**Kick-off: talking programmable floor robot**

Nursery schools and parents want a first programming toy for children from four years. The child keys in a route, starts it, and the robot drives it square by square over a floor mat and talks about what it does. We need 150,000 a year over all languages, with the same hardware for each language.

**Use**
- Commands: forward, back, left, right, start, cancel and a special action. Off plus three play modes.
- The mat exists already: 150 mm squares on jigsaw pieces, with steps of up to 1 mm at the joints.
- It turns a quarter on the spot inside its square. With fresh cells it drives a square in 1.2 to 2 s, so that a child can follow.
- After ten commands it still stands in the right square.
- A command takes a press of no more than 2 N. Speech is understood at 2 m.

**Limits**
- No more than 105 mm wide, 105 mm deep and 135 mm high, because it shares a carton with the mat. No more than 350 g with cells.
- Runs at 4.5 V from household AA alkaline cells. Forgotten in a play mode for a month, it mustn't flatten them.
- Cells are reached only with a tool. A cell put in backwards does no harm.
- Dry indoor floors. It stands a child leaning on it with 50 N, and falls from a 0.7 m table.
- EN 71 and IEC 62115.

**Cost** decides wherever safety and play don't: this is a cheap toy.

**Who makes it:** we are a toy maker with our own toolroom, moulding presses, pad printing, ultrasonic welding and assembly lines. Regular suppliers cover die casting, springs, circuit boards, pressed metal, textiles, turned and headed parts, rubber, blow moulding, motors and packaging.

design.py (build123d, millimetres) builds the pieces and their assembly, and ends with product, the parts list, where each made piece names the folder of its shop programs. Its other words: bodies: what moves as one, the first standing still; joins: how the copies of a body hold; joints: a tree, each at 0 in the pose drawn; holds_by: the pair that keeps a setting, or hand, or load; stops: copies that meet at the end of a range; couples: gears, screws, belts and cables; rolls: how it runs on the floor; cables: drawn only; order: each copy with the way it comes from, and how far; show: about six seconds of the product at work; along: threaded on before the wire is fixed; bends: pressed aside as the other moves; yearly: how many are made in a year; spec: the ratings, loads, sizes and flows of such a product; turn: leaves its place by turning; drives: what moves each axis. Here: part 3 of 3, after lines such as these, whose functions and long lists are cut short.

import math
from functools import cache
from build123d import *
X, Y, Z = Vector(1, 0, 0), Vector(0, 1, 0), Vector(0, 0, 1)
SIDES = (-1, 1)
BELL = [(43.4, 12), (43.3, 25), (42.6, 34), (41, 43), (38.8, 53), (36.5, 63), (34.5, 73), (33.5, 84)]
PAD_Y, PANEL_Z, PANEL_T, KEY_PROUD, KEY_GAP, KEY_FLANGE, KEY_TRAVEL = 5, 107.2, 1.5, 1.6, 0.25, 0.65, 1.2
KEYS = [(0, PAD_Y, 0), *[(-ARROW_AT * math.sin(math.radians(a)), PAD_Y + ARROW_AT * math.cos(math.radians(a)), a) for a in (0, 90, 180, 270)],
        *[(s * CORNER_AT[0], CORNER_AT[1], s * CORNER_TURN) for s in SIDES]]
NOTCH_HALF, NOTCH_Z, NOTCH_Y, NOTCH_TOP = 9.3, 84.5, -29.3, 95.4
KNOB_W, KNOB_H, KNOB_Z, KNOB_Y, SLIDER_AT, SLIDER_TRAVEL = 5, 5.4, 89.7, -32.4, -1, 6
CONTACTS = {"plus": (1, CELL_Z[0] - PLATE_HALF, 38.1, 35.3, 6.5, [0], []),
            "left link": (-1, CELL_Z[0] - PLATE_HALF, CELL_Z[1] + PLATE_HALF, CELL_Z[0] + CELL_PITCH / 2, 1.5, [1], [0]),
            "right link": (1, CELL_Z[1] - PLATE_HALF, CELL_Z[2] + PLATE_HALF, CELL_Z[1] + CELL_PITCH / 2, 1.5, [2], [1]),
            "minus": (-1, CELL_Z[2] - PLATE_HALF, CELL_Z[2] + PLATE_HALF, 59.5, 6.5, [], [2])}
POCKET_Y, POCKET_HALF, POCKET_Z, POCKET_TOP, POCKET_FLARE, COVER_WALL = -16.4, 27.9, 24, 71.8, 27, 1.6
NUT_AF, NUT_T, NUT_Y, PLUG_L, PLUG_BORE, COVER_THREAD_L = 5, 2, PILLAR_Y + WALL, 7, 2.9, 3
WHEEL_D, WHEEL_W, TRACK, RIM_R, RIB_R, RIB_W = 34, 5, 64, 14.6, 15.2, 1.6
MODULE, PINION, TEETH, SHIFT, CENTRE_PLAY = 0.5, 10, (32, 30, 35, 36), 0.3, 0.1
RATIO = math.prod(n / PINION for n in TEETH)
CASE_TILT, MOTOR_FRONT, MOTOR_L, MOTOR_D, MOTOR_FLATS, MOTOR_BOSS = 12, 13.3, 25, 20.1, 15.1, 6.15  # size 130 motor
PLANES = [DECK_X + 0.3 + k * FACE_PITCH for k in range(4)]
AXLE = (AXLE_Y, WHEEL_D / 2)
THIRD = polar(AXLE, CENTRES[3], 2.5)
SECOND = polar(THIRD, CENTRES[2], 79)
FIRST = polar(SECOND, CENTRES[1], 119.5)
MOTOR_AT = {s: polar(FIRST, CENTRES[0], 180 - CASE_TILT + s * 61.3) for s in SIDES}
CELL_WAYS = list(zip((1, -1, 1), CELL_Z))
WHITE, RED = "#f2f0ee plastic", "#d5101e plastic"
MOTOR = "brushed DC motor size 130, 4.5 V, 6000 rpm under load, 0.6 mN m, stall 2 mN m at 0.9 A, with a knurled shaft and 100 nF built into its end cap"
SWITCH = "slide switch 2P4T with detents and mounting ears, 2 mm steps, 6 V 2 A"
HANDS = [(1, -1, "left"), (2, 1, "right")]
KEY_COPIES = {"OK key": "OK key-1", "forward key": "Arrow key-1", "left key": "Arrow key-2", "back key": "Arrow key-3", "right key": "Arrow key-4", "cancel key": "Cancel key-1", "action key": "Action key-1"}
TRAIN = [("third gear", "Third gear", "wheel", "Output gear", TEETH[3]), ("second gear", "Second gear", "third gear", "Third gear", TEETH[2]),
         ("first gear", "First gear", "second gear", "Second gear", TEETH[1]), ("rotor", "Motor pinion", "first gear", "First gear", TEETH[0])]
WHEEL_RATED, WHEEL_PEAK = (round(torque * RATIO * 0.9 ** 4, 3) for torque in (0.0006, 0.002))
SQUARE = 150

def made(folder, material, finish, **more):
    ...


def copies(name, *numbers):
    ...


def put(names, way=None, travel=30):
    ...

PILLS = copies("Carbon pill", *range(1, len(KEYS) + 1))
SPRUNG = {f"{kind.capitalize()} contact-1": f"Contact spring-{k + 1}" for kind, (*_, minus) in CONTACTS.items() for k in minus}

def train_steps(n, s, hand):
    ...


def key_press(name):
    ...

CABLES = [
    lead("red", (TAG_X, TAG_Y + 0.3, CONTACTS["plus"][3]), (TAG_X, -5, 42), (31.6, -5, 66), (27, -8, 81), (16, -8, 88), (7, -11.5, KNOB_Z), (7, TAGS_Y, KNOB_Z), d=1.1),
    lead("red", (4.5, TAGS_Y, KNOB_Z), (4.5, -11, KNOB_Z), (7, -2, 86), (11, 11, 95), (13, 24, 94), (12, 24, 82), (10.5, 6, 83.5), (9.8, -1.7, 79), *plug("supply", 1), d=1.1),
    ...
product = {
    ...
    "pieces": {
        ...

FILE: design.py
        "Eye board": made("eye_board", "FR4", "green"),
        "Main board": made("main_board", "FR4", "green"),
        "Speaker": {"bought": "speaker 28 mm, 8 ohm 0.5 W, film cone", "finish": "zinc steel", "grams": 5},
        "Speaker clamp": made("speaker_clamp", "ABS", WHITE),
        "Mode slider": made("mode_slider", "ABS", WHITE),
        "Mode switch": {"bought": SWITCH, "finish": "zinc steel", "grams": 2},
        "Switch lever": {"bought": SWITCH, "finish": "black plastic", "grams": 0.1},
        "Plus contact": made("plus_contact", "steel DC01", "nickel", set=True),
        "Left link contact": made("left_link", "steel DC01", "nickel", set=True),
        "Right link contact": made("right_link", "steel DC01", "nickel", set=True),
        "Minus contact": made("minus_contact", "steel DC01", "nickel", set=True),
        "Contact spring": made("contact_spring", "spring steel", "nickel"),
        "Cell": {"bought": "CELL AA", "grams": 23},
        "Gearbox frame": made("gearbox_frame", "ABS", "#2b2b2b plastic"),
        "Left lid": made("left_lid", "ABS", "#2b2b2b plastic"),
        "Right lid": made("right_lid", "ABS", "#2b2b2b plastic"),
        "Motor": {"bought": MOTOR, "finish": "zinc steel", "grams": 16},
        "Motor shaft": {"bought": MOTOR, "finish": "steel", "grams": 0.7},
        "Motor pinion": made("motor_pinion", "acetal (POM)", "#f5f2e6 plastic"),
        "First gear": made("first_gear", "PA6", "#ece4cc plastic"),
        "Second gear": made("second_gear", "acetal (POM)", "#f5f2e6 plastic"),
        "Encoder disc": made("encoder_disc", "acetal (POM)", "black plastic"),
        "Third gear": made("third_gear", "PA6", "#ece4cc plastic"),
        "Output gear": made("output_gear", "acetal (POM)", "#f5f2e6 plastic"),
        "Gear pin": {"bought": "ISO2338 1.5x16"},
        "Optical fork": {"bought": "slotted optical sensor on its carrier board, 2.2 mm gap, 3 V 5 mA", "finish": "black plastic", "grams": 0.4},
        "Axle": made("axle", "cold-heading steel C10C", "nickel"),
        "Wheel": made("wheel", "ABS", WHITE),
        "Tyre": made("tyre", "TPE", "black rubber"),
        **{f"{name} screw": {"bought": "TAPPING 2.6x8"} for name in ("Shell", "Cap", "Base")},
        **{f"{name} screw": {"bought": "TAPPING 2.2x8"} for name in ("Drive", "Keypad", "Antenna")},
        **{f"{name} screw": {"bought": "TAPPING 2.2x6.5"} for name in ("Board", "Speaker", "Switch", "Badge")},
        "Lid screw": {"bought": "countersunk tapping screw ISO 7050 2.2x8, cross recess", "finish": "zinc steel", "grams": 0.2,
                      "threads": [{"male": True, "d": 2.2, "pitch": -0.8, "from": [0, 0, -1], "to": [0, 0, -8]}]},
        "Visor screw": {"bought": "TAPPING 2.2x13"},
        "Cover screw": {"bought": "captive pan head screw M2.5x8, cross recess, waisted shank", "finish": "zinc steel", "grams": 0.5,
                        "threads": [{"male": True, "d": 2.5, "pitch": 0.45, "from": [0, 0, COVER_THREAD_L - 8], "to": [0, 0, -8]}]},
        "Cover nut": {"bought": "ISO4032 M2.5"},
        "Nut plug": made("nut_plug", "ABS", WHITE),
    },
    "bodies": {
        "body": ["Front shell-1"],
        **{f"{hand} {body}": [f"{name}-{n}" for name in names] for n, s, hand in HANDS for body, names in (
            ("wheel", ("Axle", "Output gear", "Wheel", "Tyre")), ("third gear", ("Third gear",)), ("second gear", ("Second gear", "Encoder disc")), ("first gear", ("First gear",)), ("rotor", ("Motor shaft", "Motor pinion")))},
        **{name: [copy] for name, copy in KEY_COPIES.items()},
        "slider": ["Mode slider-1", "Switch lever-1"],
    },
    "joins": [
        # Pinions, output gears and wheels sit on knurls; a tyre is stretched over its rim's rib; a disc is keyed by a flat and, like the pins, shut in by its lid
        *[[f"{a}-{n}", f"{b}-{n}", "press"] for n, s, hand in HANDS for a, b in (("Motor pinion", "Motor shaft"), ("Output gear", "Axle"), ("Wheel", "Axle"), ("Tyre", "Wheel"), ("Encoder disc", "Second gear"))],
        *[[pin, "Gearbox frame-1", "press"] for pin in copies("Gear pin", *range(1, 7))],
        # Each plate lies in its rails, and its tail is folded over behind the bay
        *[[f"{kind.capitalize()} contact-1", "Rear shell-1", "stake"] for kind in CONTACTS],
        *[[spring, plate, "solder"] for plate, spring in SPRUNG.items()],
        *[[pill, "Contact mat-1", "overmould"] for pill in PILLS],
        ["Nut plug-1", "Rear shell-1", "glue"],
    ],

    "joints": [
        *[{"name": f"{hand} {body}", "type": "hinge", "on": "body", "moves": f"{hand} {body}", "at": [s * x, *at], "axis": [-1, 0, 0]} for n, s, hand in HANDS for body, x, at in (
            ("wheel", TRACK / 2, AXLE), ("third gear", PLANES[1], THIRD), ("second gear", PLANES[1], SECOND), ("first gear", PLANES[1], FIRST), ("rotor", MOTOR_FRONT, MOTOR_AT[s]))],
        *[{"name": name, "type": "slide", "on": "body", "moves": name, "at": [x, y, PANEL_Z], "axis": Z, "range": [-KEY_TRAVEL, 0]} for name, (x, y, turn) in zip(KEY_COPIES, KEYS)],
        {"name": "mode", "type": "slide", "on": "body", "moves": "slider", "at": [SLIDER_AT, NOTCH_Y, KNOB_Z], "axis": X, "range": [-SLIDER_TRAVEL / 2 - SLIDER_AT, SLIDER_TRAVEL / 2 - SLIDER_AT], "holds_by": ["Switch lever-1", "Mode switch-1"]},
    ],
    "stops": [
        *[{"joint": name, "at": 0, "between": [copy, "Keypad panel-1"]} for name, copy in KEY_COPIES.items()],
        # A key's studs land on the board, after its pill has
        *[{"joint": name, "at": -KEY_TRAVEL, "between": [copy, "Key board-1"]} for name, copy in KEY_COPIES.items()],
        *[{"joint": "mode", "at": s * SLIDER_TRAVEL / 2 - SLIDER_AT, "between": ["Switch lever-1", "Mode switch-1"]} for s in SIDES],
    ],
    "bends": [["Contact mat-1", copy] for copy in KEY_COPIES.values()],
    "couples": [{"follows": f"{hand} {body}", "drive": f"{hand} {driven}", "ratio": -count / PINION, "between": [f"{small}-{n}", f"{large}-{n}"]} for n, s, hand in HANDS for body, small, driven, large, count in TRAIN],
    "drives": [{"joint": f"{hand} wheel", "by": [f"Motor-{n}", f"Motor shaft-{n}"], "rated": WHEEL_RATED, "peak": WHEEL_PEAK, "speed": round(6000 * 6 / RATIO), "brake": False} for n, s, hand in HANDS],
    "rolls": {"along": Y, "wheels": [[f"{hand} wheel", f"Tyre-{n}"] for n, s, hand in HANDS]},
    "cables": CABLES,
    "order": [
        *[{"group": f"{hand} motor", "steps": [put([f"Motor-{n}", f"Motor shaft-{n}"]), put(f"Motor pinion-{n}", s * X)]} for n, s, hand in HANDS],
        *[{"group": f"{hand} axle", "steps": [put(f"Axle-{n}"), put(f"Output gear-{n}", -s * X)]} for n, s, hand in HANDS],
        *[{"group": f"{hand} wheel", "steps": [put(f"Wheel-{n}"), put(f"Tyre-{n}", s * X, 12)]} for n, s, hand in HANDS],
        {"group": "drive", "steps": [put("Gearbox frame-1"), *[put(f"@{hand} motor", -s * X, 55) for n, s, hand in HANDS], *[step for hand in HANDS for step in train_steps(*hand)],
                                     put("Main board-1", Z), put(copies("Board screw", 1, 2), Z)]},
        {"group": "mat", "steps": [put("Contact mat-1"), put(PILLS, -Z, 10)]},
        {"group": "head", "steps": [put("Head cap-1"), put(copies("Antenna", 1, 2), Z), put(copies("Antenna screw", 1, 2), -Z, 45), put("Keypad panel-1", -Z, 40), *[put(copy, -Z, 40) for copy in KEY_COPIES.values()],
                                    put("@mat", -Z, 40), put("Key board-1", -Z, 40), put(copies("Keypad screw", 1, 2, 3, 4), -Z, 40)]},
        *[{"group": spring.lower(), "steps": [put(plate), put(spring, s * X, 10)]} for (plate, spring), (s, z) in zip(SPRUNG.items(), CELL_WAYS)],
        {"group": "back", "steps": [put("Rear shell-1"), put("Cover nut-1", Y, 45), put("Nut plug-1", Y, 45), put("Plus contact-1", -Y, 45), *[put(f"@{spring.lower()}", -Y, 45) for spring in SPRUNG.values()],
                                    put("Mode slider-1", Y, 50), put(["Mode switch-1", "Switch lever-1"], Y, 50), put(copies("Switch screw", 1, 2), Y, 50)]},
        put("Front shell-1"), put("Badge-1", Y), put("Badge screw-1", -Y, 45), put("Speaker-1", -Y, 40), put("Speaker clamp-1", -Y, 40), put(copies("Speaker screw", 1, 2), -Y, 40),
        put("Eye mask-1", Y), put("Visor-1", Y), put("Eye board-1", -Y, 40), put(copies("Visor screw", 1, 2), -Y, 50), put("@head", Z, 40), put(copies("Cap screw", 1, 2), -Y, 55),
        # The front shell lies on its face; the drive is laid in its cradle, and every plug is put in while the back is open
        put("@drive", -Y, 70), put(copies("Side trim", 1, 2), -Y, 50), put("@back", -Y, 60), put(copies("Shell screw", 1, 2), -Y, 70),
        put("Lower band-1", -Z, 40), put("Base-1", -Z), put(copies("Base screw", 1, 2, 3, 4), -Z), put(copies("Drive screw", 1, 2), -Z), put(copies("Cell", 1, 2, 3), -Y, 45),
        {**put("Battery cover-1", [0, -0.5, 1], 40), "turn": {"at": [0, -BELL[1][0], POCKET_Z + 0.3], "axis": X, "angle": 20}}, put("Cover screw-1", -Y),
    ],
    "show": [{"move": {"mode": SLIDER_TRAVEL / 2 - SLIDER_AT}, "seconds": 0.4}, {"light": True, "seconds": 0.2}, *[step for name in ("forward", "action", "back", "OK") for step in key_press(f"{name} key")],
             {"move": {"roll": SQUARE}, "seconds": 1.8}, {"move": {"roll": 0}, "seconds": 1.8}],
    "spec": {"size": [95, 90, 120], "grams": 285, "volts": 4.5},
}
